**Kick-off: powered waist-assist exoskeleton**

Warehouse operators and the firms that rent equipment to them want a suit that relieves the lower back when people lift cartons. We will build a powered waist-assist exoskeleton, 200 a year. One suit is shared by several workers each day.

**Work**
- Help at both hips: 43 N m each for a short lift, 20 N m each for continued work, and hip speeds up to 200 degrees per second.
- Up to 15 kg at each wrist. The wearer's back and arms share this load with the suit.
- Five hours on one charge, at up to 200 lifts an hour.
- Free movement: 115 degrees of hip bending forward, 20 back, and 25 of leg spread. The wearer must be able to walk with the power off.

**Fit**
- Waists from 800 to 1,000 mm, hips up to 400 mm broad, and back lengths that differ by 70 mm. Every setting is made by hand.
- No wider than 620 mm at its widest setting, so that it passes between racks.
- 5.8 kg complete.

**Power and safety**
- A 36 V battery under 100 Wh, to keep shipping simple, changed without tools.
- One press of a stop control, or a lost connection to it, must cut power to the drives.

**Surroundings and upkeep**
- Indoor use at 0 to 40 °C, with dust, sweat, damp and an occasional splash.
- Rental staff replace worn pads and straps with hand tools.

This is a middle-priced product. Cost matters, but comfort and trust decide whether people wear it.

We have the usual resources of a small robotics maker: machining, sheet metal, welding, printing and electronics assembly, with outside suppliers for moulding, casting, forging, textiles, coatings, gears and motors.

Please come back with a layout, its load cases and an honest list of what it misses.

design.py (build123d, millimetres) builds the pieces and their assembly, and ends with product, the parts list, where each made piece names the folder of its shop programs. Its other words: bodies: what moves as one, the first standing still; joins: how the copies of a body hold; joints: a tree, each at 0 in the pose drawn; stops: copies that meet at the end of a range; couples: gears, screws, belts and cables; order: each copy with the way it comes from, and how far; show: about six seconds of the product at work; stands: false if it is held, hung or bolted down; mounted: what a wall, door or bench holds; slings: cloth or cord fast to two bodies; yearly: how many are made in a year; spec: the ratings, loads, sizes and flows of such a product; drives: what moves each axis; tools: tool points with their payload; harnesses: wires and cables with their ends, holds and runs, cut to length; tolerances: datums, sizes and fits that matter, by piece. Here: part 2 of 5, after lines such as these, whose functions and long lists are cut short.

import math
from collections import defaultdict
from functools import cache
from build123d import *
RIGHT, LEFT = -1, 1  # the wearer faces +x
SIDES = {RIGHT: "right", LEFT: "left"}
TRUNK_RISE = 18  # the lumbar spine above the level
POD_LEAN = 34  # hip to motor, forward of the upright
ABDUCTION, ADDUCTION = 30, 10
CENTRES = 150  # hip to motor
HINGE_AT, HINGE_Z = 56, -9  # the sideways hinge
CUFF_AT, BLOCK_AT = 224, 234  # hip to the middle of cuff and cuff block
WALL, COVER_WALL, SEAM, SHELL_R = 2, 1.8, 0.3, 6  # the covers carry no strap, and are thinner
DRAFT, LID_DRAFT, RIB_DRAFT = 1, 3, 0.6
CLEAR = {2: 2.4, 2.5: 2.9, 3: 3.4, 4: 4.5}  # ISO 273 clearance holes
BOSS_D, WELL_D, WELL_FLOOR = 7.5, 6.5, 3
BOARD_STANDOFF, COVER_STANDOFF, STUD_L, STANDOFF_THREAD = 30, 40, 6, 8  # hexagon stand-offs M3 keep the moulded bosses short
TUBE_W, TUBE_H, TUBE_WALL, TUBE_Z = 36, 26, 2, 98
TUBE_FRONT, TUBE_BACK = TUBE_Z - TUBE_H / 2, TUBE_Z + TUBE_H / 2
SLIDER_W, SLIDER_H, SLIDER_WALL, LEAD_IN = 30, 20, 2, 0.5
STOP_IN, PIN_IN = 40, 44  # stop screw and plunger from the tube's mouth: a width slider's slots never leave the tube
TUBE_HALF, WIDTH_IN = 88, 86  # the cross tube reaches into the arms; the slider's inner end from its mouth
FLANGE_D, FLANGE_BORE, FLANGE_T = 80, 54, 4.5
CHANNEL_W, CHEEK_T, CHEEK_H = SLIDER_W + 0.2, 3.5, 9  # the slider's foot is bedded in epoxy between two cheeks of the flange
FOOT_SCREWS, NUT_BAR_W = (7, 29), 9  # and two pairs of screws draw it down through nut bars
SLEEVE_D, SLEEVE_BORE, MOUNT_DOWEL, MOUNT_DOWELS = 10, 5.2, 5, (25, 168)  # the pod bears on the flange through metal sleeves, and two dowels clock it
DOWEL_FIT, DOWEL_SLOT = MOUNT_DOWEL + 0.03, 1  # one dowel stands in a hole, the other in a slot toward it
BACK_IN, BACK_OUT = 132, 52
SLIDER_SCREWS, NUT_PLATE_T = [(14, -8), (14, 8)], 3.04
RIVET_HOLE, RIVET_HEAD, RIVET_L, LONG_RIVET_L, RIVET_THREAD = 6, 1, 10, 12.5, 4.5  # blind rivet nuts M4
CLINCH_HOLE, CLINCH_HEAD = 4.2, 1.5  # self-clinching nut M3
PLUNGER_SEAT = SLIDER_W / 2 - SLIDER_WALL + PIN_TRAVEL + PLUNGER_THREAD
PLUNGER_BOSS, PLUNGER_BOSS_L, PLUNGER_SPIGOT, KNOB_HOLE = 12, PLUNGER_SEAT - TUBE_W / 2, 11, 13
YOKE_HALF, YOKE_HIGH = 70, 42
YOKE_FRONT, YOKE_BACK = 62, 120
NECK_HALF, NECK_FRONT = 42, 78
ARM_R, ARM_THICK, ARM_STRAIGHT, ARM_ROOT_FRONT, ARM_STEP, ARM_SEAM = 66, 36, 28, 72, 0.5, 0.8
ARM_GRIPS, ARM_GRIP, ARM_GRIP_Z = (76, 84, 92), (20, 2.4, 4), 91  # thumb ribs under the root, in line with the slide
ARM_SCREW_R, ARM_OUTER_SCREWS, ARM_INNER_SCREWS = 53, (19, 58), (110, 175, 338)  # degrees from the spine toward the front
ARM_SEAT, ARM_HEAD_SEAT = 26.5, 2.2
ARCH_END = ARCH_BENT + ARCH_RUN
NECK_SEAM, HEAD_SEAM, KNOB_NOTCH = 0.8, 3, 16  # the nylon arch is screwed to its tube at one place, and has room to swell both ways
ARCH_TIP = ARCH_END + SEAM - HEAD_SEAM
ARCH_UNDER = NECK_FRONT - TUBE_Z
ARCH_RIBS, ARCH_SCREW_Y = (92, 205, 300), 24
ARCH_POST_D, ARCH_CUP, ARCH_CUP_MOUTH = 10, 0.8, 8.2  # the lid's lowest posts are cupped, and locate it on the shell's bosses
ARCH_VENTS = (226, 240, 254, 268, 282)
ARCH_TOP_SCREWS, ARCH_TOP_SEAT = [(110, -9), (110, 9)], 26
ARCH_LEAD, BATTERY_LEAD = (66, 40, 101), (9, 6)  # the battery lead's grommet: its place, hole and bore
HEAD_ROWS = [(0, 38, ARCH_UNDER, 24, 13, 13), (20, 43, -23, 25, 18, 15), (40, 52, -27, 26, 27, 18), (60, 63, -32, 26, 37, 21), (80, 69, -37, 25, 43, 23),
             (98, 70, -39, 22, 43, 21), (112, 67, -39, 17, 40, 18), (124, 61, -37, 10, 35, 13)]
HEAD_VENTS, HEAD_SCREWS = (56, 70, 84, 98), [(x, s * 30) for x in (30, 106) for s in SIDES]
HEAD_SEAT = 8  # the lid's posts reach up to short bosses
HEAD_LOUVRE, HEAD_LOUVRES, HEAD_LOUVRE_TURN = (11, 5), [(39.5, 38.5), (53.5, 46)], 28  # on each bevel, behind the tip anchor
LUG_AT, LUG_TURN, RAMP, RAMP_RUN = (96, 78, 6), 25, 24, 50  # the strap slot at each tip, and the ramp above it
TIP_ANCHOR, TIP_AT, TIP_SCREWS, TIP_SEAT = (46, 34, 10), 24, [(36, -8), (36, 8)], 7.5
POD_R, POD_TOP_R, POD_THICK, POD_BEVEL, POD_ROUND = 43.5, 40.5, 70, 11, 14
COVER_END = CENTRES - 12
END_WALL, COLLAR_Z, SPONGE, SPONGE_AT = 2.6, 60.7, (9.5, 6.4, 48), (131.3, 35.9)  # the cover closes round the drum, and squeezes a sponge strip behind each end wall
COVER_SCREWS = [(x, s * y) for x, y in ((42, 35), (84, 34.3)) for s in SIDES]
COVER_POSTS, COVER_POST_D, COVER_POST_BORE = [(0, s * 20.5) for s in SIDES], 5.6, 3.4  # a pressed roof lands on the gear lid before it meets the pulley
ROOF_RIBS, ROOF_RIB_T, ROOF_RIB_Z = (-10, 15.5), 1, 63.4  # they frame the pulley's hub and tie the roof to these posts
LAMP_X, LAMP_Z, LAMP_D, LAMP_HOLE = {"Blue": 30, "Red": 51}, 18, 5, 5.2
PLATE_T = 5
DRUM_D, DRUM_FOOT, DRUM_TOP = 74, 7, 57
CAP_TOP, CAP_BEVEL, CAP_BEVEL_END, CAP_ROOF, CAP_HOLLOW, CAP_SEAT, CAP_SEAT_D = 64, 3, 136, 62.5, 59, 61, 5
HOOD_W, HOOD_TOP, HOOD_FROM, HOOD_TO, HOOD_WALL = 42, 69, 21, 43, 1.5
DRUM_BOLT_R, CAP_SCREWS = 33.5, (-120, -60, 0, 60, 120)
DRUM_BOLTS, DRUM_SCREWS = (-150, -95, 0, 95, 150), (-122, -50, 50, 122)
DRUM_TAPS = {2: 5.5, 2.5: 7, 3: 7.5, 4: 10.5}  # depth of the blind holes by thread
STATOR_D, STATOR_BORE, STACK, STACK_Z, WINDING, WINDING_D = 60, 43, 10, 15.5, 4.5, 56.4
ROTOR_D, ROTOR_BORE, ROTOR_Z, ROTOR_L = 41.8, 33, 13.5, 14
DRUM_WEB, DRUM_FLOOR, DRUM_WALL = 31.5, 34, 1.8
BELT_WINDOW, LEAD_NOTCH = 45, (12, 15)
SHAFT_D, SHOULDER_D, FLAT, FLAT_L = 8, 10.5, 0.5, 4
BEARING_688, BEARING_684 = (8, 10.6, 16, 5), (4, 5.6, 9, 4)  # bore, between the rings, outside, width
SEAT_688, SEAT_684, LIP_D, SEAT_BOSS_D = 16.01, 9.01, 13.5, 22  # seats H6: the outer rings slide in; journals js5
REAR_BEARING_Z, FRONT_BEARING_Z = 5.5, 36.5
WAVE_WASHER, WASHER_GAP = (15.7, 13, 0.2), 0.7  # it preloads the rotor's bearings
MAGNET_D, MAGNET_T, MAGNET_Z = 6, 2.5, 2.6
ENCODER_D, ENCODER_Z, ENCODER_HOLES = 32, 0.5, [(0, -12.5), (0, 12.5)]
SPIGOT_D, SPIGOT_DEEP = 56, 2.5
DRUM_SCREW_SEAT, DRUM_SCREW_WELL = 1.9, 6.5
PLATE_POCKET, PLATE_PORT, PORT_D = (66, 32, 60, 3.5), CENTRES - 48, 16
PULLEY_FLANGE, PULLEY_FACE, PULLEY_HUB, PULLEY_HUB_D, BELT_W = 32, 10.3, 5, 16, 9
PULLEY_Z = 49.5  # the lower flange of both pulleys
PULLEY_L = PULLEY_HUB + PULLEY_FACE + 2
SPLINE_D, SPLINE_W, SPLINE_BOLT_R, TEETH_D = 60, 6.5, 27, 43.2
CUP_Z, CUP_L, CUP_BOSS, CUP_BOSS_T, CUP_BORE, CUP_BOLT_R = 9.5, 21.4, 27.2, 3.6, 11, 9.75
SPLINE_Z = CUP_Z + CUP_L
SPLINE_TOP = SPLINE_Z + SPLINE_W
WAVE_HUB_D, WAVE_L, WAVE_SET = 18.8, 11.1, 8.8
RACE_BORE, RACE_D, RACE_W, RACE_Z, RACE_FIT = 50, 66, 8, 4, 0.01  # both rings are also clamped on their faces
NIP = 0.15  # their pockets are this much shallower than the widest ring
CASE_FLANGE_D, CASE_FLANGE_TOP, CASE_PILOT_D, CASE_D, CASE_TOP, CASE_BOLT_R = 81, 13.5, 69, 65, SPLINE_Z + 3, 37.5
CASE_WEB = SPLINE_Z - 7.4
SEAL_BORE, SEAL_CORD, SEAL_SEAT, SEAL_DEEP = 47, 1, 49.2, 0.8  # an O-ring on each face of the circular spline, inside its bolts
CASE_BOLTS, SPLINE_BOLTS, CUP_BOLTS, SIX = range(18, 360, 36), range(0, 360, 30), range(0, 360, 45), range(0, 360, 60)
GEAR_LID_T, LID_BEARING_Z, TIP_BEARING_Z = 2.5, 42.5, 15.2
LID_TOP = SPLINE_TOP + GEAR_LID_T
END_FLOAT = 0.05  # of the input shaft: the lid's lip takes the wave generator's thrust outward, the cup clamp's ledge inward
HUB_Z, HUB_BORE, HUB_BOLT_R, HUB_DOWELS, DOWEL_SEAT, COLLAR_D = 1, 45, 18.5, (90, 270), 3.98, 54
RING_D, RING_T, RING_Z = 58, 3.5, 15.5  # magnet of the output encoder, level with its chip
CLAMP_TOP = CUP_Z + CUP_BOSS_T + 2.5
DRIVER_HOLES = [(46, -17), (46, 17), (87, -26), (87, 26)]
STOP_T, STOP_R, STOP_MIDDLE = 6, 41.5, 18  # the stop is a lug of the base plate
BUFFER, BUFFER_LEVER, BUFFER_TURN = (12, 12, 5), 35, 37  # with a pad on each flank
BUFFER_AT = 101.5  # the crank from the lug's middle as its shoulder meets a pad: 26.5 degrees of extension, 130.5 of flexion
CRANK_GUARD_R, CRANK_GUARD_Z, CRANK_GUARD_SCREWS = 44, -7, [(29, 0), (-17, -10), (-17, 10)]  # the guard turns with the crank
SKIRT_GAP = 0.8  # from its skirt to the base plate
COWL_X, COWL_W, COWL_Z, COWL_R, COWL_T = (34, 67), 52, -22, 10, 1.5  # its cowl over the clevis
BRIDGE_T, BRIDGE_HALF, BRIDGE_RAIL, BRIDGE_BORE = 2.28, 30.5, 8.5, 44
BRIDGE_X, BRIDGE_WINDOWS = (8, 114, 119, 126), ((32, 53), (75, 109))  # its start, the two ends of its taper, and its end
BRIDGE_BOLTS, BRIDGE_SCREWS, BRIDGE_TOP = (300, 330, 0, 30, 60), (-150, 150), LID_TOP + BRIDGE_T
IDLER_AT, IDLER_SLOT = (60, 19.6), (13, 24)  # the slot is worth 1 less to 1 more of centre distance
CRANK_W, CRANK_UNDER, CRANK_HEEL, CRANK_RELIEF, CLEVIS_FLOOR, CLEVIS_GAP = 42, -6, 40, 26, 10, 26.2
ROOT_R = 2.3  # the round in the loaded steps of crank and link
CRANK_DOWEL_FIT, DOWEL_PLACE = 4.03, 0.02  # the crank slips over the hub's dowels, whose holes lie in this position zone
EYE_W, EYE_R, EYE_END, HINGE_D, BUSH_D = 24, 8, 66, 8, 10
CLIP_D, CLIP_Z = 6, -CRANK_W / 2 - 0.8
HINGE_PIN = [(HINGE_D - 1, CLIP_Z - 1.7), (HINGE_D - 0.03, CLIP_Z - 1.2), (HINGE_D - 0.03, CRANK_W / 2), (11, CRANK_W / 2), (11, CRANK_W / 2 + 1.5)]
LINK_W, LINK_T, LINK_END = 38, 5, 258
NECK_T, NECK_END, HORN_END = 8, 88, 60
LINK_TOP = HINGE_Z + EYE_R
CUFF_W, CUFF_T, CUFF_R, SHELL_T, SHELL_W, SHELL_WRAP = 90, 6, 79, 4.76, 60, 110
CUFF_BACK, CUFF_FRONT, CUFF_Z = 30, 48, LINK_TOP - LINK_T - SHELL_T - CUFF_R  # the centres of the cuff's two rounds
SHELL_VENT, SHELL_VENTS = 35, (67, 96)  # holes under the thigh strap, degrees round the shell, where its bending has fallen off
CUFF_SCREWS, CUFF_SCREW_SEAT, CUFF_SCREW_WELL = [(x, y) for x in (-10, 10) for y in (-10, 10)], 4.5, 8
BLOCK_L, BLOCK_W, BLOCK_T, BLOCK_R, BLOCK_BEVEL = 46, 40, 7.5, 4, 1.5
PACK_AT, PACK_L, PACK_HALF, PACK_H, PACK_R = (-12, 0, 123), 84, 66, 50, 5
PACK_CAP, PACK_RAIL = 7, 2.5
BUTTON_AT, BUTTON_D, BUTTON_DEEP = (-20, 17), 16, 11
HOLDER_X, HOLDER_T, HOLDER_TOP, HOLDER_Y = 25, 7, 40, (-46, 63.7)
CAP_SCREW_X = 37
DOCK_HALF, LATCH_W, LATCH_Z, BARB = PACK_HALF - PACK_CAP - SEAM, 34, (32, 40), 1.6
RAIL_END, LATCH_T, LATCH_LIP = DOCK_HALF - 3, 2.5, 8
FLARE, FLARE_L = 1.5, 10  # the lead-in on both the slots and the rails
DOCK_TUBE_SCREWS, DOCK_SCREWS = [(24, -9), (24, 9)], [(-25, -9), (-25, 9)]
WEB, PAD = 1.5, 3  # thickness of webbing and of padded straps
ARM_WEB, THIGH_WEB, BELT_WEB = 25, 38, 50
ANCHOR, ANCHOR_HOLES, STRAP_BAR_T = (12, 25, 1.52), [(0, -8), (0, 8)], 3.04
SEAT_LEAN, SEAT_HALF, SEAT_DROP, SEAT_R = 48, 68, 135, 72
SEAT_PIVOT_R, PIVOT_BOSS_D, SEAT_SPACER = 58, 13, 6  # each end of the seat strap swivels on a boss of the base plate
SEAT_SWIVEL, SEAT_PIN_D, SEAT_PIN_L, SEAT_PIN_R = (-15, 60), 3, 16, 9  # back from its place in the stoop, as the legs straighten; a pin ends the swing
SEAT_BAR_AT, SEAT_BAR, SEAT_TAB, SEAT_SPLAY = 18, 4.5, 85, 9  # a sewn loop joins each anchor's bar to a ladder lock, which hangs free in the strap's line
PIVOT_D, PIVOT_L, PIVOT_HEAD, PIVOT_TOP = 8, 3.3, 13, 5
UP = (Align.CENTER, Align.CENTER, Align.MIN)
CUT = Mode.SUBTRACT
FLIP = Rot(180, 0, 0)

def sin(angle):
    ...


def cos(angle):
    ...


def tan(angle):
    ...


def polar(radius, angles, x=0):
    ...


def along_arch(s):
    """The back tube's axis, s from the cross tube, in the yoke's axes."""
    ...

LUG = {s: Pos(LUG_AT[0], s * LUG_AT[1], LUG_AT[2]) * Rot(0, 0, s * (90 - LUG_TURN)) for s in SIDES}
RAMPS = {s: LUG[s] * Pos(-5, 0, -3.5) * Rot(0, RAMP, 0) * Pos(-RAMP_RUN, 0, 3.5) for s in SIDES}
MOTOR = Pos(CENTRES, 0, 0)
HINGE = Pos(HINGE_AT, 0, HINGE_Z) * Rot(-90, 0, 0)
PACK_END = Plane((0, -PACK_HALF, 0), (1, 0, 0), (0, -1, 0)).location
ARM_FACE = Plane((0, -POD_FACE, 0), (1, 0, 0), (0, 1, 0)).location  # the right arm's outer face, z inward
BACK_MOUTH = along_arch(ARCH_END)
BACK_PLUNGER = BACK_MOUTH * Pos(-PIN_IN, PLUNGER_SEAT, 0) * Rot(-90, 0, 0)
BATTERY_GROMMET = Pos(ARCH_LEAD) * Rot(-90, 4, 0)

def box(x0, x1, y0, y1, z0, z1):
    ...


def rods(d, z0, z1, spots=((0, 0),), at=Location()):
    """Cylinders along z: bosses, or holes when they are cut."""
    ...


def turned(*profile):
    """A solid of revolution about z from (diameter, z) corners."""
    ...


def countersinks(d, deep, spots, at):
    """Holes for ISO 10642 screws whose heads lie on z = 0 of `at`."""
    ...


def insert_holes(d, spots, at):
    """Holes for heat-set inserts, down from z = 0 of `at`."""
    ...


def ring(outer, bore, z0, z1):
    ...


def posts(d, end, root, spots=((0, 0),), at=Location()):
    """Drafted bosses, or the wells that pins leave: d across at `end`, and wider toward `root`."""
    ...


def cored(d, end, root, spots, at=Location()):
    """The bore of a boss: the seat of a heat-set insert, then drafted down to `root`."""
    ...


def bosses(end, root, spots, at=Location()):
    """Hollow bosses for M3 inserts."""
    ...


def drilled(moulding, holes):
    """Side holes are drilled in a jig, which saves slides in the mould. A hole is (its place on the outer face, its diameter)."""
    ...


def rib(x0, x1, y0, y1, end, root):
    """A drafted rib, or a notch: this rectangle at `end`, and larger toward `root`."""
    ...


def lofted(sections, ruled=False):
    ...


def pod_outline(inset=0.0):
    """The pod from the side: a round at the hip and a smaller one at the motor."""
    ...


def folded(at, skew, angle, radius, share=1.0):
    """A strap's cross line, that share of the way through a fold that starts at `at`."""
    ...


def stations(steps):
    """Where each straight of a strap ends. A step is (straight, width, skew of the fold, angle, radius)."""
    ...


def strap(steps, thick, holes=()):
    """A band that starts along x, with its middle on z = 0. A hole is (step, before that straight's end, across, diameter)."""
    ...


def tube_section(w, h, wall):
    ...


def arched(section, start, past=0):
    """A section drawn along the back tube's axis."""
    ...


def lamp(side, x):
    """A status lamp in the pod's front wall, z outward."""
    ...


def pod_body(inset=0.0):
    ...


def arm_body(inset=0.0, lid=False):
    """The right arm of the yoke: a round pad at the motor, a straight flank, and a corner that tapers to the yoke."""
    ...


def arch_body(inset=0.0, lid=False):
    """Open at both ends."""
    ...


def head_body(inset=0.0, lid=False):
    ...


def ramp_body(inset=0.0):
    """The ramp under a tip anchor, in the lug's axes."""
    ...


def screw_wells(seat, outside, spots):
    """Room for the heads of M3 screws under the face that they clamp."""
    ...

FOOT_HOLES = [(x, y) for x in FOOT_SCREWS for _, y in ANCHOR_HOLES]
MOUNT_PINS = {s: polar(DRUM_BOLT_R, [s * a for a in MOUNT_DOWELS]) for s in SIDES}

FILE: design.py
@cache
def make_right_arm_lid():
    outer, room = arm_body(lid=True), arm_body(COVER_WALL, lid=True)
    outer_screws, inner_screws = polar(ARM_SCREW_R, ARM_OUTER_SCREWS), polar(ARM_SCREW_R, ARM_INNER_SCREWS)
    with BuildPart() as grips:
        with BuildSketch(Plane.YZ.offset(3 - YOKE_HIGH)):
            with Locations([(-y, ARM_GRIP_Z) for y in ARM_GRIPS]):
                SlotOverall(*ARM_GRIP[:2], rotation=90)
        extrude(amount=-3 - ARM_GRIP[2], taper=LID_DRAFT)
        fillet(grips.edges().group_by(Axis.X)[0], 0.6)
    with BuildPart() as lid:
        add([outer, *grips.solids()])
        add(room, mode=CUT)
        add(bosses(ARM_SEAT, ARM_THICK - 1, outer_screws, ARM_FACE) + posts(BOSS_D + 0.5, ARM_SEAT, ARM_THICK - 1, inner_screws, ARM_FACE))
        add(countersinks(3, 12, inner_screws, ARM_FACE * Pos(0, 0, ARM_THICK)) + rods(2.24 * 3, ARM_THICK, ARM_THICK + 5, inner_screws, ARM_FACE), mode=CUT)
        add(box(-TUBE_W / 2 - ARM_SEAM, TUBE_W / 2 + ARM_SEAM, -TUBE_HALF, 0, TUBE_FRONT - ARM_SEAM, YOKE_BACK), mode=CUT)
    return lid.part


def make_left_arm_lid():
    return mirror(make_right_arm_lid(), Plane.XZ)


FLANGE_TURN = {s: -s * (POD_LEAN + TRUNK_RISE) for s in SIDES}  # x up the slider's foot, z outboard
FLANGE_BOLTS = {s: polar(DRUM_BOLT_R, [a - FLANGE_TURN[s] for a in DRUM_BOLTS]) for s in SIDES}
FLANGE_PINS = {s: polar(DRUM_BOLT_R, [s * a - FLANGE_TURN[s] for a in MOUNT_DOWELS]) for s in SIDES}


def flange_plan():
    with BuildSketch() as window:  # room for the encoder's plug
        Circle(FLANGE_BORE / 2)
        Rectangle(FLANGE_BORE, FLANGE_BORE, align=(Align.MIN, Align.CENTER), mode=CUT)
        fillet(window.vertices().filter_by_position(Axis.X, -1, 1), 4)
    with BuildSketch() as plan:
        Circle(FLANGE_D / 2)
        Rectangle(FLANGE_D / 2, CHANNEL_W + 2 * CHEEK_T, align=(Align.MIN, Align.CENTER))
        fillet(plan.vertices().filter_by_position(Axis.X, 0, FLANGE_D / 2 - 1), 5)
        add(window.sketch, mode=CUT)
    return plan.face()


def dowel_slot(side):
    (x0, y0), (x1, y1) = FLANGE_PINS[side]
    with BuildSketch() as slot:
        with Locations((x1, y1)):
            SlotCenterToCenter(DOWEL_SLOT, DOWEL_FIT, rotation=math.degrees(math.atan2(y1 - y0, x1 - x0)))
    return slot.face()


def hip_flange(side):
    """The pod bolts to it, and its channel holds the width slider's foot."""
    plan, slot = flange_plan(), dowel_slot(side)
    with BuildPart() as flange:
        extrude(plan, FLANGE_T, dir=(0, 0, -1))
        add([box(0, FLANGE_D / 2, s * CHANNEL_W / 2, s * (CHANNEL_W / 2 + CHEEK_T), -FLANGE_T - CHEEK_H, -FLANGE_T) for s in SIDES])
        extrude(slot, FLANGE_T, dir=(0, 0, -1), mode=CUT)
        add(rods(CLEAR[4], -FLANGE_T, 0, FLANGE_BOLTS[side]) + rods(DOWEL_FIT, -FLANGE_T, 0, FLANGE_PINS[side][:1]) + countersinks(4, FLANGE_T, FOOT_HOLES, Location()), mode=CUT)
    return flange.part


def make_right_hip_flange():
    return hip_flange(RIGHT)


def make_left_hip_flange():
    return hip_flange(LEFT)


# ---------------------------------------------------------------- back arch and shoulder head

ARCH_SEATS = [(along_arch(s) * Pos(0, 0, -TUBE_H / 2)).position for s in ARCH_RIBS]
ARCH_SCREWS = [(seat.Z, [(seat.X, s * ARCH_SCREW_Y) for s in SIDES]) for seat in ARCH_SEATS]  # the height of each pair, and its places
ARCH_HOLES = [(BATTERY_GROMMET, BATTERY_LEAD[0])]


def make_back_tube():
    stock = arched(tube_section(TUBE_W, TUBE_H, TUBE_WALL), TUBE_W / 2)
    with BuildPart() as tube:
        add(stock)
        add(rods(RIVET_HOLE, TUBE_Z, TUBE_BACK + 1, DOCK_TUBE_SCREWS + ARCH_TOP_SCREWS) + rods(CLINCH_HOLE, -TUBE_H, 0, [(-STOP_IN, 0)], BACK_MOUTH), mode=CUT)
        add(rods(PLUNGER_SPIGOT, -PLUNGER_SEAT, 0, at=BACK_PLUNGER), mode=CUT)
    return tube.part


def knob_notch():
    """The arch shell goes on over the tightened plunger"""
    x, y, z = BACK_PLUNGER.position
    with BuildPart() as notch:
        add(rib(x - KNOB_NOTCH / 2, x + KNOB_NOTCH / 2, y, y + 12, z + KNOB_NOTCH / 2, z - TUBE_H))
        fillet(notch.edges().group_by(Axis.Z)[-1].filter_by(Axis.Y), SHELL_R)
    return notch.part


def arch_shell_moulding():
    outer, room, middle = (arch_body(inset) for inset in (0, COVER_WALL, WALL / 2))
    notch, seat, flare = knob_notch(), TUBE_W / 2 + 0.1, 2 * TUBE_H * tan(DRAFT)
    tube = arched(Face(Wire.make_polygon([(s * x, y) for s in SIDES for x, y in [(seat + flare, -1.5 * TUBE_H), (seat, TUBE_H / 2)][::s]])), 0, 10)
    with BuildPart() as inside:  # saddles on the back tube and the lid's bosses
        for foot in ARCH_SEATS + [(along_arch(ARCH_TIP - 3) * Pos(0, 0, -TUBE_H / 2)).position]:
            add(rib(foot.X - 0.5, foot.X + 0.5, -NECK_HALF, NECK_HALF, foot.Z + 1, foot.Z + 42))
        add(tube, mode=CUT)
        for z, pair in ARCH_SCREWS:
            add(posts(BOSS_D, z, z + 42, pair))
            add(cored(3, z, z + 42, pair), mode=CUT)
    with BuildPart() as shell:
        add(outer)
        add(room, mode=CUT)
        add([part & middle for part in inside.solids()] + posts(9, TUBE_BACK + RIVET_HEAD, TUBE_Z + ARCH_TOP_SEAT - 2, ARCH_TOP_SCREWS))
        add(rods(10, TUBE_Z + ARCH_TOP_SEAT - 2.2, TUBE_Z + ARCH_TOP_SEAT, ARCH_TOP_SCREWS))
        add([notch, *rods(CLEAR[4], TUBE_Z, TUBE_Z + 40, ARCH_TOP_SCREWS)], mode=CUT)
    return shell.part


def make_arch_shell():
    return drilled(arch_shell_moulding(), ARCH_HOLES)


def make_arch_lid():  # the ventilated underside
    outer, room, middle = (arch_body(inset, lid=True) for inset in (0, COVER_WALL, WALL / 2))
    under = lambda s: (along_arch(s) * Pos(0, 0, ARCH_UNDER + WALL / 2)).position.X
    cup = turned((BOSS_D + SEAM, 0), (ARCH_POST_D, 0), (ARCH_POST_D - 2 * ARCH_CUP * tan(LID_DRAFT), ARCH_CUP), (ARCH_CUP_MOUTH, ARCH_CUP))
    with BuildPart() as lid:
        add(outer)
        add(room, mode=CUT)
        add([post & middle for z, pair in ARCH_SCREWS for post in posts(ARCH_POST_D, z, z - 15, pair)])
        add([Pos(ARCH_SEATS[0]) * Pos(0, s * ARCH_SCREW_Y) * cup for s in SIDES])
        add([well for z, pair in ARCH_SCREWS for well in screw_wells(z, z - 15, pair)] + rods(9, 0, TUBE_Z, [(under(ARCH_END - STOP_IN), 0)]), mode=CUT)
        with BuildSketch():
            with Locations([(under(s), 0) for s in ARCH_VENTS]):
                SlotOverall(36, 5, rotation=90)
        extrude(amount=TUBE_Z, mode=CUT)
    return lid.part


def head_notch():
    """The back slider's seat."""
    return rib(-5, BACK_OUT + 1, -SLIDER_W / 2 - 0.05, SLIDER_W / 2 + 0.05, SLIDER_H / 2, -TUBE_H)


def make_shoulder_head():
    (outer, room, middle), ramp, ramp_room, rim = (head_body(inset) for inset in (0, WALL, WALL / 2)), ramp_body(), ramp_body(WALL), -TUBE_H / 2
    screws = [(x - SEAM, y) for x, y in SLIDER_SCREWS]
    with BuildPart() as lug:  # it guides the strap
        with BuildSketch(Plane((-8, 0, rim - LUG_AT[2]))):
            RectangleRounded(28.6, 42, 6)
        extrude(amount=11, taper=DRAFT)
        add(rib(-2, 2.2, -17, 17, rim - LUG_AT[2], 0), mode=CUT)
    with BuildPart() as inside:
        add([rib(0, HEAD_ROWS[-1][0], s * 15.6, s * 16.8, -4, 30) for s in SIDES] + [rib(x, x + 1.2, -half, half, -4, 30) for x, half in ((BACK_OUT - 6, 60), (LUG_AT[0] - 16, 16))])
        add(head_notch(), mode=CUT)
        add(bosses(SLIDER_H / 2, 30, screws) + bosses(HEAD_SEAT, 30, HEAD_SCREWS))
    with BuildPart() as head:
        add([outer, *(at * part for at in LUG.values() for part in (ramp, lug.part))])
        add([room, head_notch(), *(at * ramp_room for at in LUG.values())], mode=CUT)
        add([part & middle for part in inside.solids()])
        with BuildSketch():
            for s in SIDES:
                with Locations([(x, s * y) for x, y in HEAD_LOUVRES]):
                    SlotOverall(*HEAD_LOUVRE, rotation=s * HEAD_LOUVRE_TURN)
        extrude(amount=30, mode=CUT)
        add([rods(4.6, -4, 4, at=Pos((at * Pos(x, y, -WALL / 2)).position))[0] for at in RAMPS.values() for x, y in TIP_SCREWS], mode=CUT)
    return head.part


def make_head_lid():
    outer, room = head_body(lid=True), head_body(COVER_WALL, lid=True)
    with BuildPart() as lid:
        add(outer)
        add(room.cut(*posts(10, HEAD_SEAT, -50, HEAD_SCREWS)), mode=CUT)
        add(posts(10, HEAD_SEAT, -TUBE_H / 2, HEAD_SCREWS))
        add(screw_wells(HEAD_SEAT, -50, HEAD_SCREWS), mode=CUT)
        with BuildSketch():
            with Locations([(x, 0) for x in HEAD_VENTS]):
                SlotOverall(42, 5, rotation=90)
        extrude(amount=-50, mode=CUT)
    return lid.part


def make_tip_anchor():
    length, width, high = TIP_ANCHOR
    with BuildPart() as anchor:
        with BuildSketch():
            with Locations((TIP_AT, 0)):
                RectangleRounded(length, width, 6)
        extrude(amount=high)
        fillet(anchor.edges().group_by(Axis.Z)[-1], 3)
        add(rods(4, -width, width, [(x, high) for x in (10, 17, 24)], Rot(90, 0, 0)), mode=CUT)
        add(rods(4, 0, high, [(TIP_AT + length / 2, y) for y in (-8, 0, 8)]), mode=CUT)  # flutes down its nose
        add(rods(CLEAR[3], 0, high, TIP_SCREWS) + rods(7, TIP_SEAT, high, TIP_SCREWS), mode=CUT)
    return anchor.part


def two_hole_plate(hole, thick, width=ANCHOR[0]):
    with BuildPart() as plate:
        with BuildSketch():
            RectangleRounded(width, ANCHOR[1], 3)
            with Locations(ANCHOR_HOLES):
                Circle(hole / 2, mode=CUT)
        extrude(amount=thick)
    return plate.part


def make_strap_plate():
    return two_hole_plate(CLEAR[3], ANCHOR[2])


def make_strap_bar():  # a flank strap's end is wrapped round it
    return two_hole_plate(CLEAR[3], STRAP_BAR_T)


def make_seat_anchor():
    half, end, swing = THIGH_WEB / 2 + SEAT_BAR, SEAT_BAR_AT + SEAT_BAR / 2, (SEAT_SWIVEL[1] - SEAT_SWIVEL[0]) / 2
    apex = SEAT_PIN_D / 2 / sin(swing)
    with BuildPart() as anchor:
        with BuildSketch() as plan:
            Polygon(*[(x, s * y) for s in SIDES for x, y in [(end, half), (8, half), (-SEAT_PIN_R, 11)][::s]], align=None)
            fillet(plan.vertices(), 4)
            Polygon((apex, 0), *polar(half, (180 - swing, 180 + swing), apex), align=None, mode=CUT)  # the stop pin's notch
            Circle(SEAT_PIN_R - SEAT_PIN_D / 2 - 0.5)
            Circle(PIVOT_D / 2, mode=CUT)
            with Locations((SEAT_BAR_AT - SEAT_BAR, 0)):
                RectangleRounded(SEAT_BAR, THIGH_WEB + 2, 1, mode=CUT)
        extrude(amount=STRAP_BAR_T)
    return anchor.part


PIVOT_OUT = [(PIVOT_D - 0.1, 0), (PIVOT_D - 0.1, PIVOT_L), (PIVOT_HEAD, PIVOT_L), (PIVOT_HEAD, PIVOT_TOP)]


def make_seat_pivot():
    with BuildPart() as pivot:
        add(turned((0, 0), *PIVOT_OUT, (0, PIVOT_TOP)))
        add(countersinks(4, PIVOT_TOP, [(0, 0)], Pos(0, 0, PIVOT_TOP)), mode=CUT)
    return pivot.part


def make_nut_plate():  # tapped M3 and bonded behind a wall
    return two_hole_plate(3, NUT_PLATE_T)


def make_nut_bar():  # tapped M4; it spans the width slider's bore from wall to wall
    return two_hole_plate(4, NUT_PLATE_T, NUT_BAR_W)


# ---------------------------------------------------------------- hip pod

MOTOR_SCREWS, MOTOR_BOLTS = (polar(DRUM_BOLT_R, angles, CENTRES) for angles in (DRUM_SCREWS, DRUM_BOLTS))
STOP = {s: Rot(0, 0, -s * STOP_MIDDLE) for s in SIDES}
STOP_SCREW = {s: polar(CASE_BOLT_R, [-s * STOP_MIDDLE]) for s in SIDES}
CASE_SCREWS = {s: polar(CASE_BOLT_R, [a for a in CASE_BOLTS if a != -s * STOP_MIDDLE % 360]) for s in SIDES}
BUFFERS = [Rot(0, 0, s * BUFFER_TURN) * Pos(BUFFER_LEVER, 0) for s in SIDES]
SEAT_PIN_TURN = POD_LEAN - STOP_MIDDLE - SEAT_LEAN - sum(SEAT_SWIVEL) / 2
SEAT_BOSS = {s: STOP[s] * Pos(SEAT_PIVOT_R, 0) * Rot(0, 0, -s * SEAT_PIN_TURN) for s in SIDES}  # x from the pivot to its stop pin


def plate_islands(side):
    """The stop lug and the seat strap's boss, on the inboard face"""
    with BuildSketch() as lug:
        Circle(STOP_R)
        Circle(COLLAR_D / 2 + 2, mode=CUT)
        Polygon((0, 0), *polar(2 * STOP_R, (-BUFFER_TURN, BUFFER_TURN)), align=None, mode=Mode.INTERSECT)
        with Locations(BUFFERS):
            Rectangle(2 * BUFFER[0], BUFFER[1], mode=CUT)
    with BuildSketch() as boss:
        SlotCenterPoint((SEAT_PIN_R / 3, 0), (0, 0), PIVOT_BOSS_D)
    return [STOP[side] * lug.face(), SEAT_BOSS[side] * boss.face()]


def plate_pocket(side):
    """Under the driver board; the plate stays whole round the seat strap's boss"""
    x, long, wide, _ = PLATE_POCKET
    with BuildSketch() as pocket:
        with Locations((x, 0)):
            Rectangle(long, wide)
        with Locations((SEAT_BOSS[side].position.X, -side * wide / 2)):
            Rectangle(long, wide, mode=CUT)
        fillet(pocket.vertices(), 5)
    return pocket.face()


def base_plate(side):
    islands, pocket = plate_islands(side), plate_pocket(side)
    with BuildPart() as plate:
        extrude(pod_outline(), PLATE_T, dir=(0, 0, 1))
        extrude(islands, STOP_T, dir=(0, 0, -1))
        add(rods(COLLAR_D + 0.6, 0, PLATE_T) + rods(RACE_D - 4.5, RACE_Z - 0.5, PLATE_T) + rods(CASE_PILOT_D, RACE_Z, PLATE_T), mode=CUT)  # labyrinth, race clamp, pilot
        add(rods(ENCODER_D, 0, PLATE_T, at=MOTOR) + rods(SPIGOT_D, 0, SPIGOT_DEEP, at=MOTOR) + rods(PORT_D, 0, PLATE_T, [(PLATE_PORT, 0)]), mode=CUT)
        extrude(Pos(0, 0, PLATE_T) * pocket, PLATE_POCKET[3], dir=(0, 0, -1), mode=CUT)
        add(rods(3, 0, PLATE_T, DRIVER_HOLES) + rods(CLEAR[4], 0, PLATE_T, MOTOR_BOLTS) + rods(MOUNT_DOWEL - 0.02, 0, PLATE_T, MOUNT_PINS[side], MOTOR), mode=CUT)
        add(rods(CLEAR[3], 0, PLATE_T, MOTOR_SCREWS) + rods(DRUM_SCREW_WELL, 0, DRUM_SCREW_SEAT, MOTOR_SCREWS), mode=CUT)
        add(rods(4, -STOP_T, PLATE_T, at=SEAT_BOSS[side]) + rods(SEAT_PIN_D - 0.02, -STOP_T, PLATE_T, [(SEAT_PIN_R, 0)], SEAT_BOSS[side]), mode=CUT)
        add(countersinks(3, PLATE_T, CASE_SCREWS[-side] + COVER_SCREWS, FLIP) + countersinks(3, STOP_T + PLATE_T, STOP_SCREW[-side], Pos(0, 0, -STOP_T) * FLIP), mode=CUT)
    return plate.part


def make_right_base_plate():
    return base_plate(RIGHT)


def make_left_base_plate():
    return base_plate(LEFT)


FRONT_LIP = FRONT_BEARING_Z + BEARING_688[3] + WASHER_GAP
DRUM_BORE = [(STATOR_D + 1, DRUM_FOOT), (STATOR_D + 0.05, DRUM_FOOT + 0.5), (STATOR_D + 0.05, STACK_Z + STACK), (STATOR_D - 2, STACK_Z + STACK), (STATOR_D - 2, DRUM_WEB),
             (BEARING_688[2] + 1, DRUM_WEB), (SEAT_688, DRUM_WEB + 0.5), (SEAT_688, FRONT_LIP), (LIP_D, FRONT_LIP), (LIP_D, DRUM_TOP)]


def pulley_chamber():
    with BuildSketch() as chamber:
        Circle(DRUM_D / 2 - DRUM_WALL)
        for angles, land in ((CAP_SCREWS, 3.2), (BRIDGE_SCREWS, 4)):
            with Locations(polar(DRUM_BOLT_R, angles)):
                Circle(land, mode=CUT)
        fillet([v for v in chamber.vertices() if abs(v.Y) > 1 and math.hypot(v.X, v.Y) > DRUM_D / 2 - DRUM_WALL - 0.01], 4.5)
        Circle(SEAT_BOSS_D / 2, mode=CUT)
    return chamber.face()


def make_motor_drum():
    chamber = pulley_chamber()
    with BuildPart() as drum:
        add(turned((DRUM_D, DRUM_TOP), (DRUM_D, DRUM_FOOT), *DRUM_BORE))
        extrude(Pos(0, 0, DRUM_FLOOR) * chamber, DRUM_TOP, dir=(0, 0, 1), mode=CUT)
        add(rods(SEAT_BOSS_D + 2, FRONT_LIP + 1, DRUM_TOP), mode=CUT)
        add([box(-DRUM_D, -20, -BELT_WINDOW / 2, BELT_WINDOW / 2, LID_TOP, DRUM_TOP), box(-DRUM_D, -20, -LEAD_NOTCH[0] / 2, LEAD_NOTCH[0] / 2, DRUM_FOOT, LEAD_NOTCH[1])], mode=CUT)
        add(rods(2.5, DRUM_TOP - DRUM_TAPS[2.5], DRUM_TOP, polar(DRUM_BOLT_R, CAP_SCREWS)) + rods(4, LID_TOP - DRUM_TAPS[4], LID_TOP, polar(DRUM_BOLT_R, BRIDGE_SCREWS)), mode=CUT)
        add(rods(4, DRUM_FOOT, DRUM_FOOT + DRUM_TAPS[4], polar(DRUM_BOLT_R, DRUM_BOLTS)) + rods(3, DRUM_FOOT, DRUM_FOOT + DRUM_TAPS[3], polar(DRUM_BOLT_R, DRUM_SCREWS)), mode=CUT)
    return drum.part


HOOD_HOLLOW = (2 * (HOOD_TO - HOOD_FROM + CAP_TOP - HOOD_TOP - HOOD_WALL), HOOD_W - 2 * HOOD_WALL)


def make_motor_cap():
    rim, low = DRUM_D / 2 + 0.5, CAP_TOP - CAP_BEVEL - 0.5
    bevel = Face(Wire.make_polygon([(rim, 0, low), (rim, 0, CAP_TOP + 1), (rim - CAP_BEVEL - 1.5, 0, CAP_TOP + 1)]))
    with BuildPart() as cap:
        add(rods(DRUM_D, DRUM_TOP, CAP_TOP))
        revolve(Rot(0, 0, -CAP_BEVEL_END) * bevel, Axis.Z, 2 * CAP_BEVEL_END, mode=CUT)
        add([Pos(end) * turned((0, low), (2 * CAP_BEVEL + 2.98, CAP_TOP + 1), (0, CAP_TOP + 1)) for end in polar(rim, (-CAP_BEVEL_END, CAP_BEVEL_END))], mode=CUT)  # the bevel runs out beside the hood
        with BuildSketch(Plane.XZ):  # the hood over the belt
            Polygon((-HOOD_TO, DRUM_TOP), (-HOOD_FROM, DRUM_TOP), (-HOOD_FROM, CAP_TOP), (CAP_TOP - HOOD_TOP - HOOD_FROM, HOOD_TOP), (-HOOD_TO, HOOD_TOP), align=None)
        extrude(amount=HOOD_W / 2, both=True)
        add([*rods(CAP_HOLLOW, DRUM_TOP, CAP_ROOF), box(-HOOD_TO, 0, -BELT_WINDOW / 2, BELT_WINDOW / 2, DRUM_TOP, CAP_ROOF)], mode=CUT)
        with BuildSketch(Plane((-HOOD_TO, 0, CAP_ROOF))):  # the hood is hollow
            RectangleRounded(*HOOD_HOLLOW, 5)
        extrude(amount=HOOD_TOP - HOOD_WALL - CAP_ROOF, mode=CUT)
        add(rods(CLEAR[2.5], DRUM_TOP, CAP_TOP, polar(DRUM_BOLT_R, CAP_SCREWS)) + rods(CAP_SEAT_D, CAP_SEAT, CAP_TOP, polar(DRUM_BOLT_R, CAP_SCREWS)), mode=CUT)
    return cap.part


REAR_TOP = REAR_BEARING_Z + BEARING_688[3]

SHIELD_OUT = [(ENCODER_D - 0.03, ENCODER_Z), (ENCODER_D - 0.03, PLATE_T), (DRUM_D, PLATE_T), (DRUM_D, DRUM_FOOT), (STATOR_D, DRUM_FOOT), (STATOR_D, DRUM_FOOT + 1.5), (SEAT_BOSS_D, DRUM_FOOT + 1.5), (SEAT_BOSS_D, REAR_TOP)]
SHIELD_BORE = [(BEARING_688[2] + 0.6, REAR_TOP), (SEAT_688, REAR_TOP - 0.3), (SEAT_688, REAR_BEARING_Z), (LIP_D, REAR_BEARING_Z), (LIP_D, REAR_BEARING_Z - 1.5), (20, REAR_BEARING_Z - 1.5), (20, ENCODER_Z)]


def make_motor_shield():
    with BuildPart() as shield:
        add(turned(*SHIELD_OUT, *SHIELD_BORE))
        add(rods(CLEAR[4], PLATE_T, DRUM_FOOT, polar(DRUM_BOLT_R, DRUM_BOLTS)) + rods(CLEAR[3], PLATE_T, DRUM_FOOT, polar(DRUM_BOLT_R, DRUM_SCREWS)), mode=CUT)
        add(rods(2, ENCODER_Z, ENCODER_Z + DRUM_TAPS[2], ENCODER_HOLES), mode=CUT)
    return shield.part


ROTOR_TOP, PULLEY_TOP = ROTOR_Z + ROTOR_L, PULLEY_Z + PULLEY_L - PULLEY_HUB
ROTOR_SHAFT = [(SHAFT_D - 0.6, MAGNET_Z), (SHAFT_D, MAGNET_Z + 0.3), (SHAFT_D, REAR_TOP), (SHOULDER_D, REAR_TOP), (SHOULDER_D, ROTOR_Z), (ROTOR_BORE - 1, ROTOR_Z), (ROTOR_BORE - 0.03, ROTOR_Z + 0.5), (ROTOR_BORE - 0.03, ROTOR_TOP),
               (ROTOR_BORE + 3, ROTOR_TOP), (ROTOR_BORE + 3, ROTOR_TOP + 1.5), (SHOULDER_D, ROTOR_TOP + 1.5), (SHOULDER_D, FRONT_BEARING_Z), (SHAFT_D, FRONT_BEARING_Z), (SHAFT_D, PULLEY_TOP - 0.5), (SHAFT_D - 1, PULLEY_TOP)]
ROTOR_FLATS = [PULLEY_Z - PULLEY_HUB / 2]
ROTOR_HOLE_D, ROTOR_HOLES = 8, polar(10.5, SIX)  # they lighten the hub
TIP_TOP = TIP_BEARING_Z + BEARING_684[3]
INPUT_SHAFT = [(BEARING_684[0] - 0.6, TIP_BEARING_Z), (BEARING_684[0], TIP_BEARING_Z + 0.3), (BEARING_684[0], TIP_TOP), (5.4, TIP_TOP), (5.4, TIP_TOP + 1), (SHOULDER_D, SPLINE_Z - 4), (SHOULDER_D, SPLINE_Z), (SHAFT_D, SPLINE_Z),
               (SHAFT_D, PULLEY_Z + PULLEY_L - 0.5), (SHAFT_D - 1, PULLEY_Z + PULLEY_L)]
INPUT_FLATS = [SPLINE_Z + WAVE_SET, PULLEY_TOP + PULLEY_HUB / 2]


def shaft(profile, flats, bores=()):
    with BuildPart() as piece:
        add(turned((0, profile[0][1]), *profile, (0, profile[-1][1])))
        add([box(SHAFT_D / 2 - FLAT, SHAFT_D, -SHAFT_D, SHAFT_D, z - FLAT_L / 2, z + FLAT_L / 2) for z in flats] + list(bores), mode=CUT)
    return piece.part


def make_rotor_shaft():
    return shaft(ROTOR_SHAFT, ROTOR_FLATS, rods(MAGNET_D + 0.1, MAGNET_Z, MAGNET_Z + MAGNET_T) + rods(ROTOR_HOLE_D, ROTOR_Z, FRONT_BEARING_Z, ROTOR_HOLES))


def make_input_shaft():
    return shaft(INPUT_SHAFT, INPUT_FLATS)


CASE_FOOT = RACE_Z + NIP
CASE_OUT = [(CASE_PILOT_D - 0.04, CASE_FOOT), (CASE_PILOT_D - 0.04, PLATE_T + NIP), (CASE_FLANGE_D, PLATE_T + NIP), (CASE_FLANGE_D, CASE_FLANGE_TOP), (CASE_D, CASE_FLANGE_TOP), (CASE_D, CASE_TOP)]
CASE_BORE = [(SPLINE_D + 0.6, CASE_TOP), (SPLINE_D + 0.02, CASE_TOP - 0.3), (SPLINE_D + 0.02, SPLINE_Z), (SEAL_SEAT, SPLINE_Z), (SEAL_SEAT, SPLINE_Z - SEAL_DEEP), (HUB_BORE + 1, SPLINE_Z - SEAL_DEEP),
             (HUB_BORE + 1, CASE_WEB), (RACE_D - 4.5, CASE_WEB), (RACE_D - 4.5, RACE_Z + RACE_W), (RACE_D - RACE_FIT, RACE_Z + RACE_W), (RACE_D - RACE_FIT, CASE_FOOT + 0.3), (RACE_D + 0.6, CASE_FOOT)]


def make_gear_case():
    with BuildPart() as case:
        add(turned(*CASE_OUT, *CASE_BORE))
        add(rods(3, PLATE_T, CASE_FLANGE_TOP, polar(CASE_BOLT_R, CASE_BOLTS)) + rods(3, CASE_WEB, SPLINE_Z, polar(SPLINE_BOLT_R, SPLINE_BOLTS)), mode=CUT)
    return case.part


LID_FOOT, LID_LIP, LID_CROWN = CASE_TOP + 0.2, LID_BEARING_Z + BEARING_688[3] + END_FLOAT, PULLEY_Z - 0.5
LID_OUT = [(CASE_D, LID_FOOT), (CASE_D, LID_TOP), (SEAT_BOSS_D + 3, LID_TOP), (SEAT_BOSS_D + 3, LID_CROWN)]
LID_BORE = [(LIP_D, LID_CROWN), (LIP_D, LID_LIP), (SEAT_688, LID_LIP), (SEAT_688, LID_BEARING_Z + 0.5), (BEARING_688[2] + 0.6, LID_BEARING_Z + 0.2), (WAVE_HUB_D + 2, LID_BEARING_Z + 0.2), (WAVE_HUB_D + 2, SPLINE_TOP + SEAL_DEEP),
            (SEAL_SEAT, SPLINE_TOP + SEAL_DEEP), (SEAL_SEAT, SPLINE_TOP), (SPLINE_D + 0.02, SPLINE_TOP), (SPLINE_D + 0.02, LID_FOOT)]


def make_gear_lid():
    with BuildPart() as lid:
        add(turned(*LID_OUT, *LID_BORE))
        add(rods(CLEAR[3], SPLINE_TOP, LID_TOP, polar(SPLINE_BOLT_R, SPLINE_BOLTS)), mode=CUT)
    return lid.part


HUB_OUT = [(RACE_BORE - 1, HUB_Z), (RACE_BORE + RACE_FIT, HUB_Z + 0.5), (RACE_BORE + RACE_FIT, RACE_Z + RACE_W), (COLLAR_D, RACE_Z + RACE_W), (COLLAR_D, RING_Z), (RACE_BORE - 0.06, RING_Z), (RACE_BORE - 0.06, RING_Z + RING_T)]
HUB_INSIDE = [(HUB_BORE, RING_Z + RING_T), (HUB_BORE, CUP_Z), (CUP_BORE, CUP_Z), (CUP_BORE, HUB_Z)]


def make_output_hub():
    with BuildPart() as hub:
        add(turned(*HUB_OUT, *HUB_INSIDE))
        add(ring(HUB_BORE - 1, CUP_BOSS, CUP_Z - 1, CUP_Z), mode=CUT)  # room for the cup's diaphragm
        add(rods(4, HUB_Z, CUP_Z, polar(CUP_BOLT_R, CUP_BOLTS)) + rods(4, HUB_Z, CUP_Z, polar(HUB_BOLT_R, SIX)) + rods(DOWEL_SEAT, HUB_Z, CUP_Z, polar(HUB_BOLT_R, HUB_DOWELS)), mode=CUT)
    return hub.part


CLAMP_OUT = [(CUP_BORE - 1, CUP_Z - 4), (CUP_BORE - 0.03, CUP_Z - 3.5), (CUP_BORE - 0.03, CUP_Z + CUP_BOSS_T), (CUP_BOSS, CUP_Z + CUP_BOSS_T), (CUP_BOSS, CLAMP_TOP), (12, CLAMP_TOP), (12, TIP_TOP)]
CLAMP_BORE = [(SEAT_684 + 0.6, TIP_TOP), (SEAT_684, TIP_TOP - 0.3), (SEAT_684, TIP_BEARING_Z), (7.5, TIP_BEARING_Z), (7.5, CUP_Z - 4)]


def make_cup_clamp():  # centres the flexspline on the hub and carries the input shaft's tip
    with BuildPart() as clamp:
        add(turned(*CLAMP_OUT, *CLAMP_BORE))
        add(rods(CLEAR[4], CUP_Z, CLAMP_TOP, polar(CUP_BOLT_R, CUP_BOLTS)), mode=CUT)
    return clamp.part


BRIDGE_HOLES = {3: polar(SPLINE_BOLT_R, BRIDGE_BOLTS), 4: polar(DRUM_BOLT_R, BRIDGE_SCREWS, CENTRES)}  # by thread


def make_bridge():  # it holds the belt's centre distance while the thigh's load bends the base plate
    edge = list(zip(BRIDGE_X, (BRIDGE_HALF, BRIDGE_HALF, BELT_WINDOW / 2 - 1, BELT_WINDOW / 2 - 1)))
    with BuildPart() as bridge:
        with BuildSketch() as plan:
            Polygon(*[(x, -y) for x, y in edge], *edge[::-1], align=None)
            Circle(BRIDGE_BORE / 2, mode=CUT)
            fillet(plan.vertices().filter_by(lambda corner: abs(corner.Y) > 1), 2)
            for start, end in BRIDGE_WINDOWS:  # the driver's plugs are reached through the second
                with Locations(((start + end) / 2, 0)):
                    RectangleRounded(end - start, 2 * (BRIDGE_HALF - BRIDGE_RAIL), 10, mode=CUT)
            SlotCenterPoint((IDLER_AT[0], sum(IDLER_SLOT) / 2), (IDLER_AT[0], IDLER_SLOT[1]), 4.2, mode=CUT)
            for d, places in BRIDGE_HOLES.items():
                with Locations(places):
                    Circle(CLEAR[d] / 2, mode=CUT)
        extrude(amount=BRIDGE_T)
    return bridge.part


def cowl(inset=0.0):
    """The crank guard's cowl, open toward the thigh link."""
    start, end, floor, top = COWL_X[0] + inset * 1.2, COWL_X[1] + inset, COWL_Z + inset, inset - SKIRT_GAP
    with BuildPart() as body:
        with BuildSketch(Plane.XZ) as side:
            Polygon((start, top), (start, CRANK_GUARD_Z - WALL), (start + 5, floor), (end, floor), (end, top), align=None)
            fillet(side.vertices().group_by(Axis.Y)[0].sort_by(Axis.X)[0], 6 - inset)
        extrude(amount=COWL_W, both=True)
        with BuildSketch(Plane.YZ):
            RectangleRounded(COWL_W - 2 * inset, -2 * floor, COWL_R - inset)
        extrude(amount=end, mode=Mode.INTERSECT)
    return body.part


def make_crank_guard():  # a cup that shuts crank and stop in against the base plate, with a cowl over hinge pin and clip
    outer, room, face = cowl(), cowl(COWL_T), CRANK_GUARD_Z - WALL
    with BuildPart() as guard:
        add([outer, *rods(2 * CRANK_GUARD_R, face, -SKIRT_GAP)])
        add(rods(2 * (CRANK_GUARD_R - COWL_T), CRANK_GUARD_Z, 0), mode=CUT)
        add(rods(9, CRANK_GUARD_Z, CRANK_UNDER, CRANK_GUARD_SCREWS))
        add([room, *countersinks(3, 4, CRANK_GUARD_SCREWS, Pos(0, 0, face) * FLIP)], mode=CUT)
    return guard.part


def cover_mouth(wall=0.0):
    """Where the cover ends against the motor's drum; with a wall, the inner faces of its end walls and of its collar round the cap."""
    top, bore = POD_THICK + 1, DRUM_D + SEAM
    if wall:
        return [rib(COVER_END - wall + top * tan(RIB_DRAFT), 2 * CENTRES, -2 * POD_R, 2 * POD_R, 0, top), *posts(bore + 2 * COVER_WALL - SEAM, COLLAR_Z, top, at=MOTOR)]
    return [rib(COVER_END, 2 * CENTRES, -2 * POD_R, 2 * POD_R, top, 0), *posts(bore, top, 0, at=MOTOR)]


@cache
def pod_cover_moulding():
    """One moulding serves both hips."""
    outer, room, middle = (pod_body(inset) for inset in (0, COVER_WALL, WALL / 2))
    with BuildPart() as cover:
        add(outer)
        add(room.cut(*cover_mouth(END_WALL)), mode=CUT)
        add([boss & middle for boss in bosses(PLATE_T + COVER_STANDOFF, POD_THICK, COVER_SCREWS)])
        add([rib(x - ROOF_RIB_T / 2, x + ROOF_RIB_T / 2, -POD_R, POD_R, ROOF_RIB_Z, POD_THICK) & middle for x in ROOF_RIBS])
        add([rib(*ROOF_RIBS, y - ROOF_RIB_T / 2, y + ROOF_RIB_T / 2, ROOF_RIB_Z, POD_THICK - 1) for _, y in COVER_POSTS])
        add(posts(COVER_POST_D, LID_TOP + SEAM, POD_THICK - 1, COVER_POSTS))
        add(posts(COVER_POST_BORE, POD_THICK - COVER_WALL, LID_TOP + SEAM, COVER_POSTS) + cover_mouth(), mode=CUT)
        add(MOTOR * box(-HOOD_TO - SEAM, 0, -HOOD_W / 2 - SEAM, HOOD_W / 2 + SEAM, DRUM_TOP, POD_THICK), mode=CUT)
    return cover.part


LAMP_HOLES = {s: [(lamp(s, x), LAMP_HOLE) for x in LAMP_X.values()] for s in SIDES}


def make_right_pod_cover():
    return drilled(pod_cover_moulding(), LAMP_HOLES[RIGHT])


def make_left_pod_cover():
    return drilled(pod_cover_moulding(), LAMP_HOLES[LEFT])


# ---------------------------------------------------------------- thigh

def crank_plan(end=HINGE_AT):
    """A hub, an arm, and two shoulders that land flat on the stop's pads."""
    turn = BUFFER_AT - BUFFER_TURN
    apex = BUFFER[1] / 2 / sin(turn)
    with BuildSketch() as plan:
        Circle(STOP_R)
        Polygon((apex, 0), *polar(3 * STOP_R, (-turn, turn), apex), align=None, mode=Mode.INTERSECT)
        Circle(COLLAR_D / 2)
        fillet(plan.vertices().filter_by_position(Axis.X, 1, COLLAR_D / 3), 2.5)
        Rectangle(end, CRANK_W, align=(Align.MIN, Align.CENTER))
        fillet(plan.vertices().filter_by_position(Axis.X, COLLAR_D / 2, CRANK_HEEL), 2.5)
    return plan.face()


def make_output_crank():
    plan, half, across = crank_plan(), CRANK_W / 2, Rot(90, 0, 0)
    with BuildPart() as crank:
        extrude(Pos(0, 0, CRANK_UNDER) * plan, LINK_TOP - CRANK_UNDER, dir=(0, 0, 1))
        add(rods(COLLAR_D, LINK_TOP, RACE_Z))
        add([box(CRANK_HEEL, HINGE_AT, -half, half, HINGE_Z - EYE_R, LINK_TOP), *rods(2 * EYE_R, -half, half, [(HINGE_AT, HINGE_Z)], across)])
        fillet(crank.edges().sort_by_distance((CRANK_HEEL, 0, CRANK_UNDER))[0], ROOT_R)
        add(box(HINGE_AT - CLEVIS_FLOOR, 2 * HINGE_AT, -CLEVIS_GAP / 2, CLEVIS_GAP / 2, -30, 0), mode=CUT)
        add(rods(RACE_BORE + 0.04, HUB_Z - NIP, RACE_Z) + rods(CRANK_RELIEF, CRANK_UNDER + 1.5, HUB_Z) + rods(HINGE_D, -half, half, [(HINGE_AT, HINGE_Z)], across), mode=CUT)
        add(countersinks(4, 8, polar(HUB_BOLT_R, SIX), Pos(0, 0, CRANK_UNDER) * FLIP) + rods(CRANK_DOWEL_FIT, CRANK_UNDER, HUB_Z, polar(HUB_BOLT_R, HUB_DOWELS)), mode=CUT)
        add(rods(3, CRANK_UNDER, HUB_Z, CRANK_GUARD_SCREWS), mode=CUT)
    return crank.part


def heel(swing, lever):
    """The point of the link's eye that meets the clevis floor, that far outboard of the pin, after that swing."""
    return HINGE_AT - CLEVIS_FLOOR * cos(swing) + lever * sin(swing), HINGE_Z + CLEVIS_FLOOR * sin(swing) + lever * cos(swing)


STOP_FACES = [heel(ABDUCTION, EYE_R), heel(ABDUCTION, EYE_R - 3.5), heel(-ADDUCTION, -EYE_R / 2), heel(-ADDUCTION, (CLEVIS_FLOOR * sin(ADDUCTION) - EYE_R) / cos(ADDUCTION))]
HORN_TOP = STOP_FACES[0][1]
BLOCK_SCREWS = [(BLOCK_AT + x, y) for x, y in CUFF_SCREWS]


def link_plan():
    edge = [(HINGE_AT - CLEVIS_FLOOR, EYE_W / 2), (EYE_END + 4, EYE_W / 2), (EYE_END + 19, LINK_W / 2), (LINK_END, LINK_W / 2)]
    with BuildSketch() as plan:
        Polygon(*[(x, -y) for x, y in edge], *edge[::-1], align=None)
        fillet(plan.vertices().filter_by_position(Axis.X, EYE_END, LINK_END), 8)
    return plan.face()


def make_thigh_link():
    plan, under, neck, low = link_plan(), LINK_TOP - LINK_T, LINK_TOP - NECK_T, HINGE_Z - EYE_R
    with BuildPart() as link:
        with BuildSketch(Plane.XZ) as side:
            Polygon(*STOP_FACES, (EYE_END, low), (EYE_END, neck), (NECK_END, neck), (NECK_END, under), (LINK_END, under), (LINK_END, LINK_TOP), (HORN_END, LINK_TOP), (HORN_END, HORN_TOP), align=None)
            fillet([side.vertices().sort_by_distance(root)[0] for root in ((EYE_END, neck), (NECK_END, under))], ROOT_R)
        extrude(amount=LINK_W, both=True)
        extrude(plan, -low, both=True, mode=Mode.INTERSECT)
        add(rods(BUSH_D, -EYE_W, EYE_W, at=HINGE) + rods(CLEAR[4], under, 0, BLOCK_SCREWS), mode=CUT)
    return link.part


def make_hinge_pin():
    with BuildPart() as pin:
        add(turned((0, HINGE_PIN[0][1]), *HINGE_PIN, (0, HINGE_PIN[-1][1])))
        add(ring(HINGE_D + 1, CLIP_D, CLIP_Z - 0.05, CLIP_Z + 0.75), mode=CUT)  # DIN 6799 groove
    return pin.part


def make_cuff_block():
    with BuildPart() as block:
        with BuildSketch():
            RectangleRounded(BLOCK_L, BLOCK_W, BLOCK_R)
        extrude(amount=BLOCK_T)
        chamfer(block.edges().group_by(Axis.Z)[-1], BLOCK_BEVEL)
        Box(THIGH_WEB + 1, BLOCK_W, WEB, align=UP, mode=CUT)
        add(rods(CLEAR[4], 0, BLOCK_T, CUFF_SCREWS) + rods(CUFF_SCREW_WELL, CUFF_SCREW_SEAT, BLOCK_T, CUFF_SCREWS), mode=CUT)
    return block.part


SHELL_START = Pos(0, -LINK_W / 2, CUFF_Z + CUFF_R + SHELL_T / 2) * Rot(0, 0, 90)
SHELL_STEPS = [(LINK_W / 2 + CUFF_FRONT, SHELL_W, 0, -SHELL_WRAP, CUFF_R + SHELL_T / 2), (10, SHELL_W - 20, 0, 0, 0)]
SHELL_HOLES = [(LINK_W / 2 + y, x) for x, y in CUFF_SCREWS]


def make_thigh_shell():  # bears on the front of the thigh
    plate, radius = strap(SHELL_STEPS, SHELL_T), CUFF_R + SHELL_T / 2
    vent = lofted([(Pos(0, 0, z) * scale(Circle(SHELL_VENT / 2), (1 + z / radius, 1, 1))).face() for z in (-SHELL_T, SHELL_T)], ruled=True)  # cut round, and stretched by the rolling
    with BuildPart() as shell:
        add(plate)
        add(rods(4, -SHELL_T, SHELL_T, SHELL_HOLES) + [folded(stations(SHELL_STEPS)[0], 0, -turn, radius) * vent for turn in SHELL_VENTS], mode=CUT)
    return shell.part


# ---------------------------------------------------------------- battery

def pack_prism(y0, y1, inset=0.0):
    face = Face.make_rect(PACK_L - 2 * inset, PACK_H - 2 * inset)
    return Solid.extrude(Pos(0, y0, PACK_H / 2) * (Plane.XZ * face.fillet_2d(PACK_R - inset, face.vertices())), (0, y1 - y0, 0))


def tapered(floor, rows):
    """A rail or a slot along y; rows are (y, half width, top)."""
    return lofted([Pos(0, y, (floor + top) / 2) * (Plane.XZ * Face.make_rect(2 * half, top - floor)) for y, half, top in rows], ruled=True)


PACK_SCREWS = [(s * CAP_SCREW_X, PACK_H / 2) for s in SIDES]


def make_battery_case():
    mouth, half = PACK_CAP - PACK_HALF, PACK_L / 2
    with BuildPart() as case:
        add(pack_prism(mouth, PACK_HALF))
        chamfer(case.edges().group_by(Axis.Y)[-1], 1)
        add(tapered(0, [(mouth, half + PACK_RAIL, PACK_RAIL), (RAIL_END - FLARE_L, half + PACK_RAIL, PACK_RAIL), (RAIL_END - SEAM, half + PACK_RAIL - FLARE, PACK_RAIL - FLARE)]))
        add(pack_prism(mouth, PACK_HALF - WALL, WALL), mode=CUT)
        add(rods(BOSS_D, -PACK_CAP - 9, -PACK_CAP, PACK_SCREWS, PACK_END))
        add([box(s * (HOLDER_X + 3.8), s * (HOLDER_X + 5.3), HOLDER_Y[0], PACK_HALF - 1, 1, 3) for s in SIDES])  # guides for the cell holders
        add(insert_holes(3, PACK_SCREWS, PACK_END * Pos(0, 0, -PACK_CAP)), mode=CUT)
        add(box(half - BARB - 1.5, half - 1, -LATCH_W / 2, LATCH_W / 2, LATCH_Z[0] - 2.5, LATCH_Z[1] + 2.5))
        add(box(half - BARB, half + 1, -LATCH_W / 2 + 4.7, LATCH_W / 2 - 4.7, LATCH_Z[0] - 0.5, LATCH_Z[1] + 0.5), mode=CUT)  # the latch's catch
        add(box(-5.9, 5.9, PACK_HALF - WALL, PACK_HALF, HOLDER_TOP + 0.9, HOLDER_TOP + 7.5), mode=CUT)  # XT30 socket
    return case.part


def make_battery_cap():
    mouth = PACK_CAP - PACK_HALF
    with BuildPart() as cap:
        add(pack_prism(-PACK_HALF, mouth, -1))
        chamfer(cap.edges().group_by(Axis.Y)[0], 1.5)
        add(pack_prism(WALL - PACK_HALF, mouth, WALL), mode=CUT)
        add(rods(BOSS_D, -PACK_CAP, -1, PACK_SCREWS, PACK_END))
        add([box(-30, 30, 1 - PACK_HALF, mouth + 2.5, z, z + 1.5) for z in (WALL + 0.4, PACK_H - WALL - 1.9)])  # locating lips
        add(countersinks(3, PACK_CAP, PACK_SCREWS, PACK_END) + rods(BUTTON_D + 0.2, -WALL, 0, [BUTTON_AT], PACK_END), mode=CUT)
    return cap.part
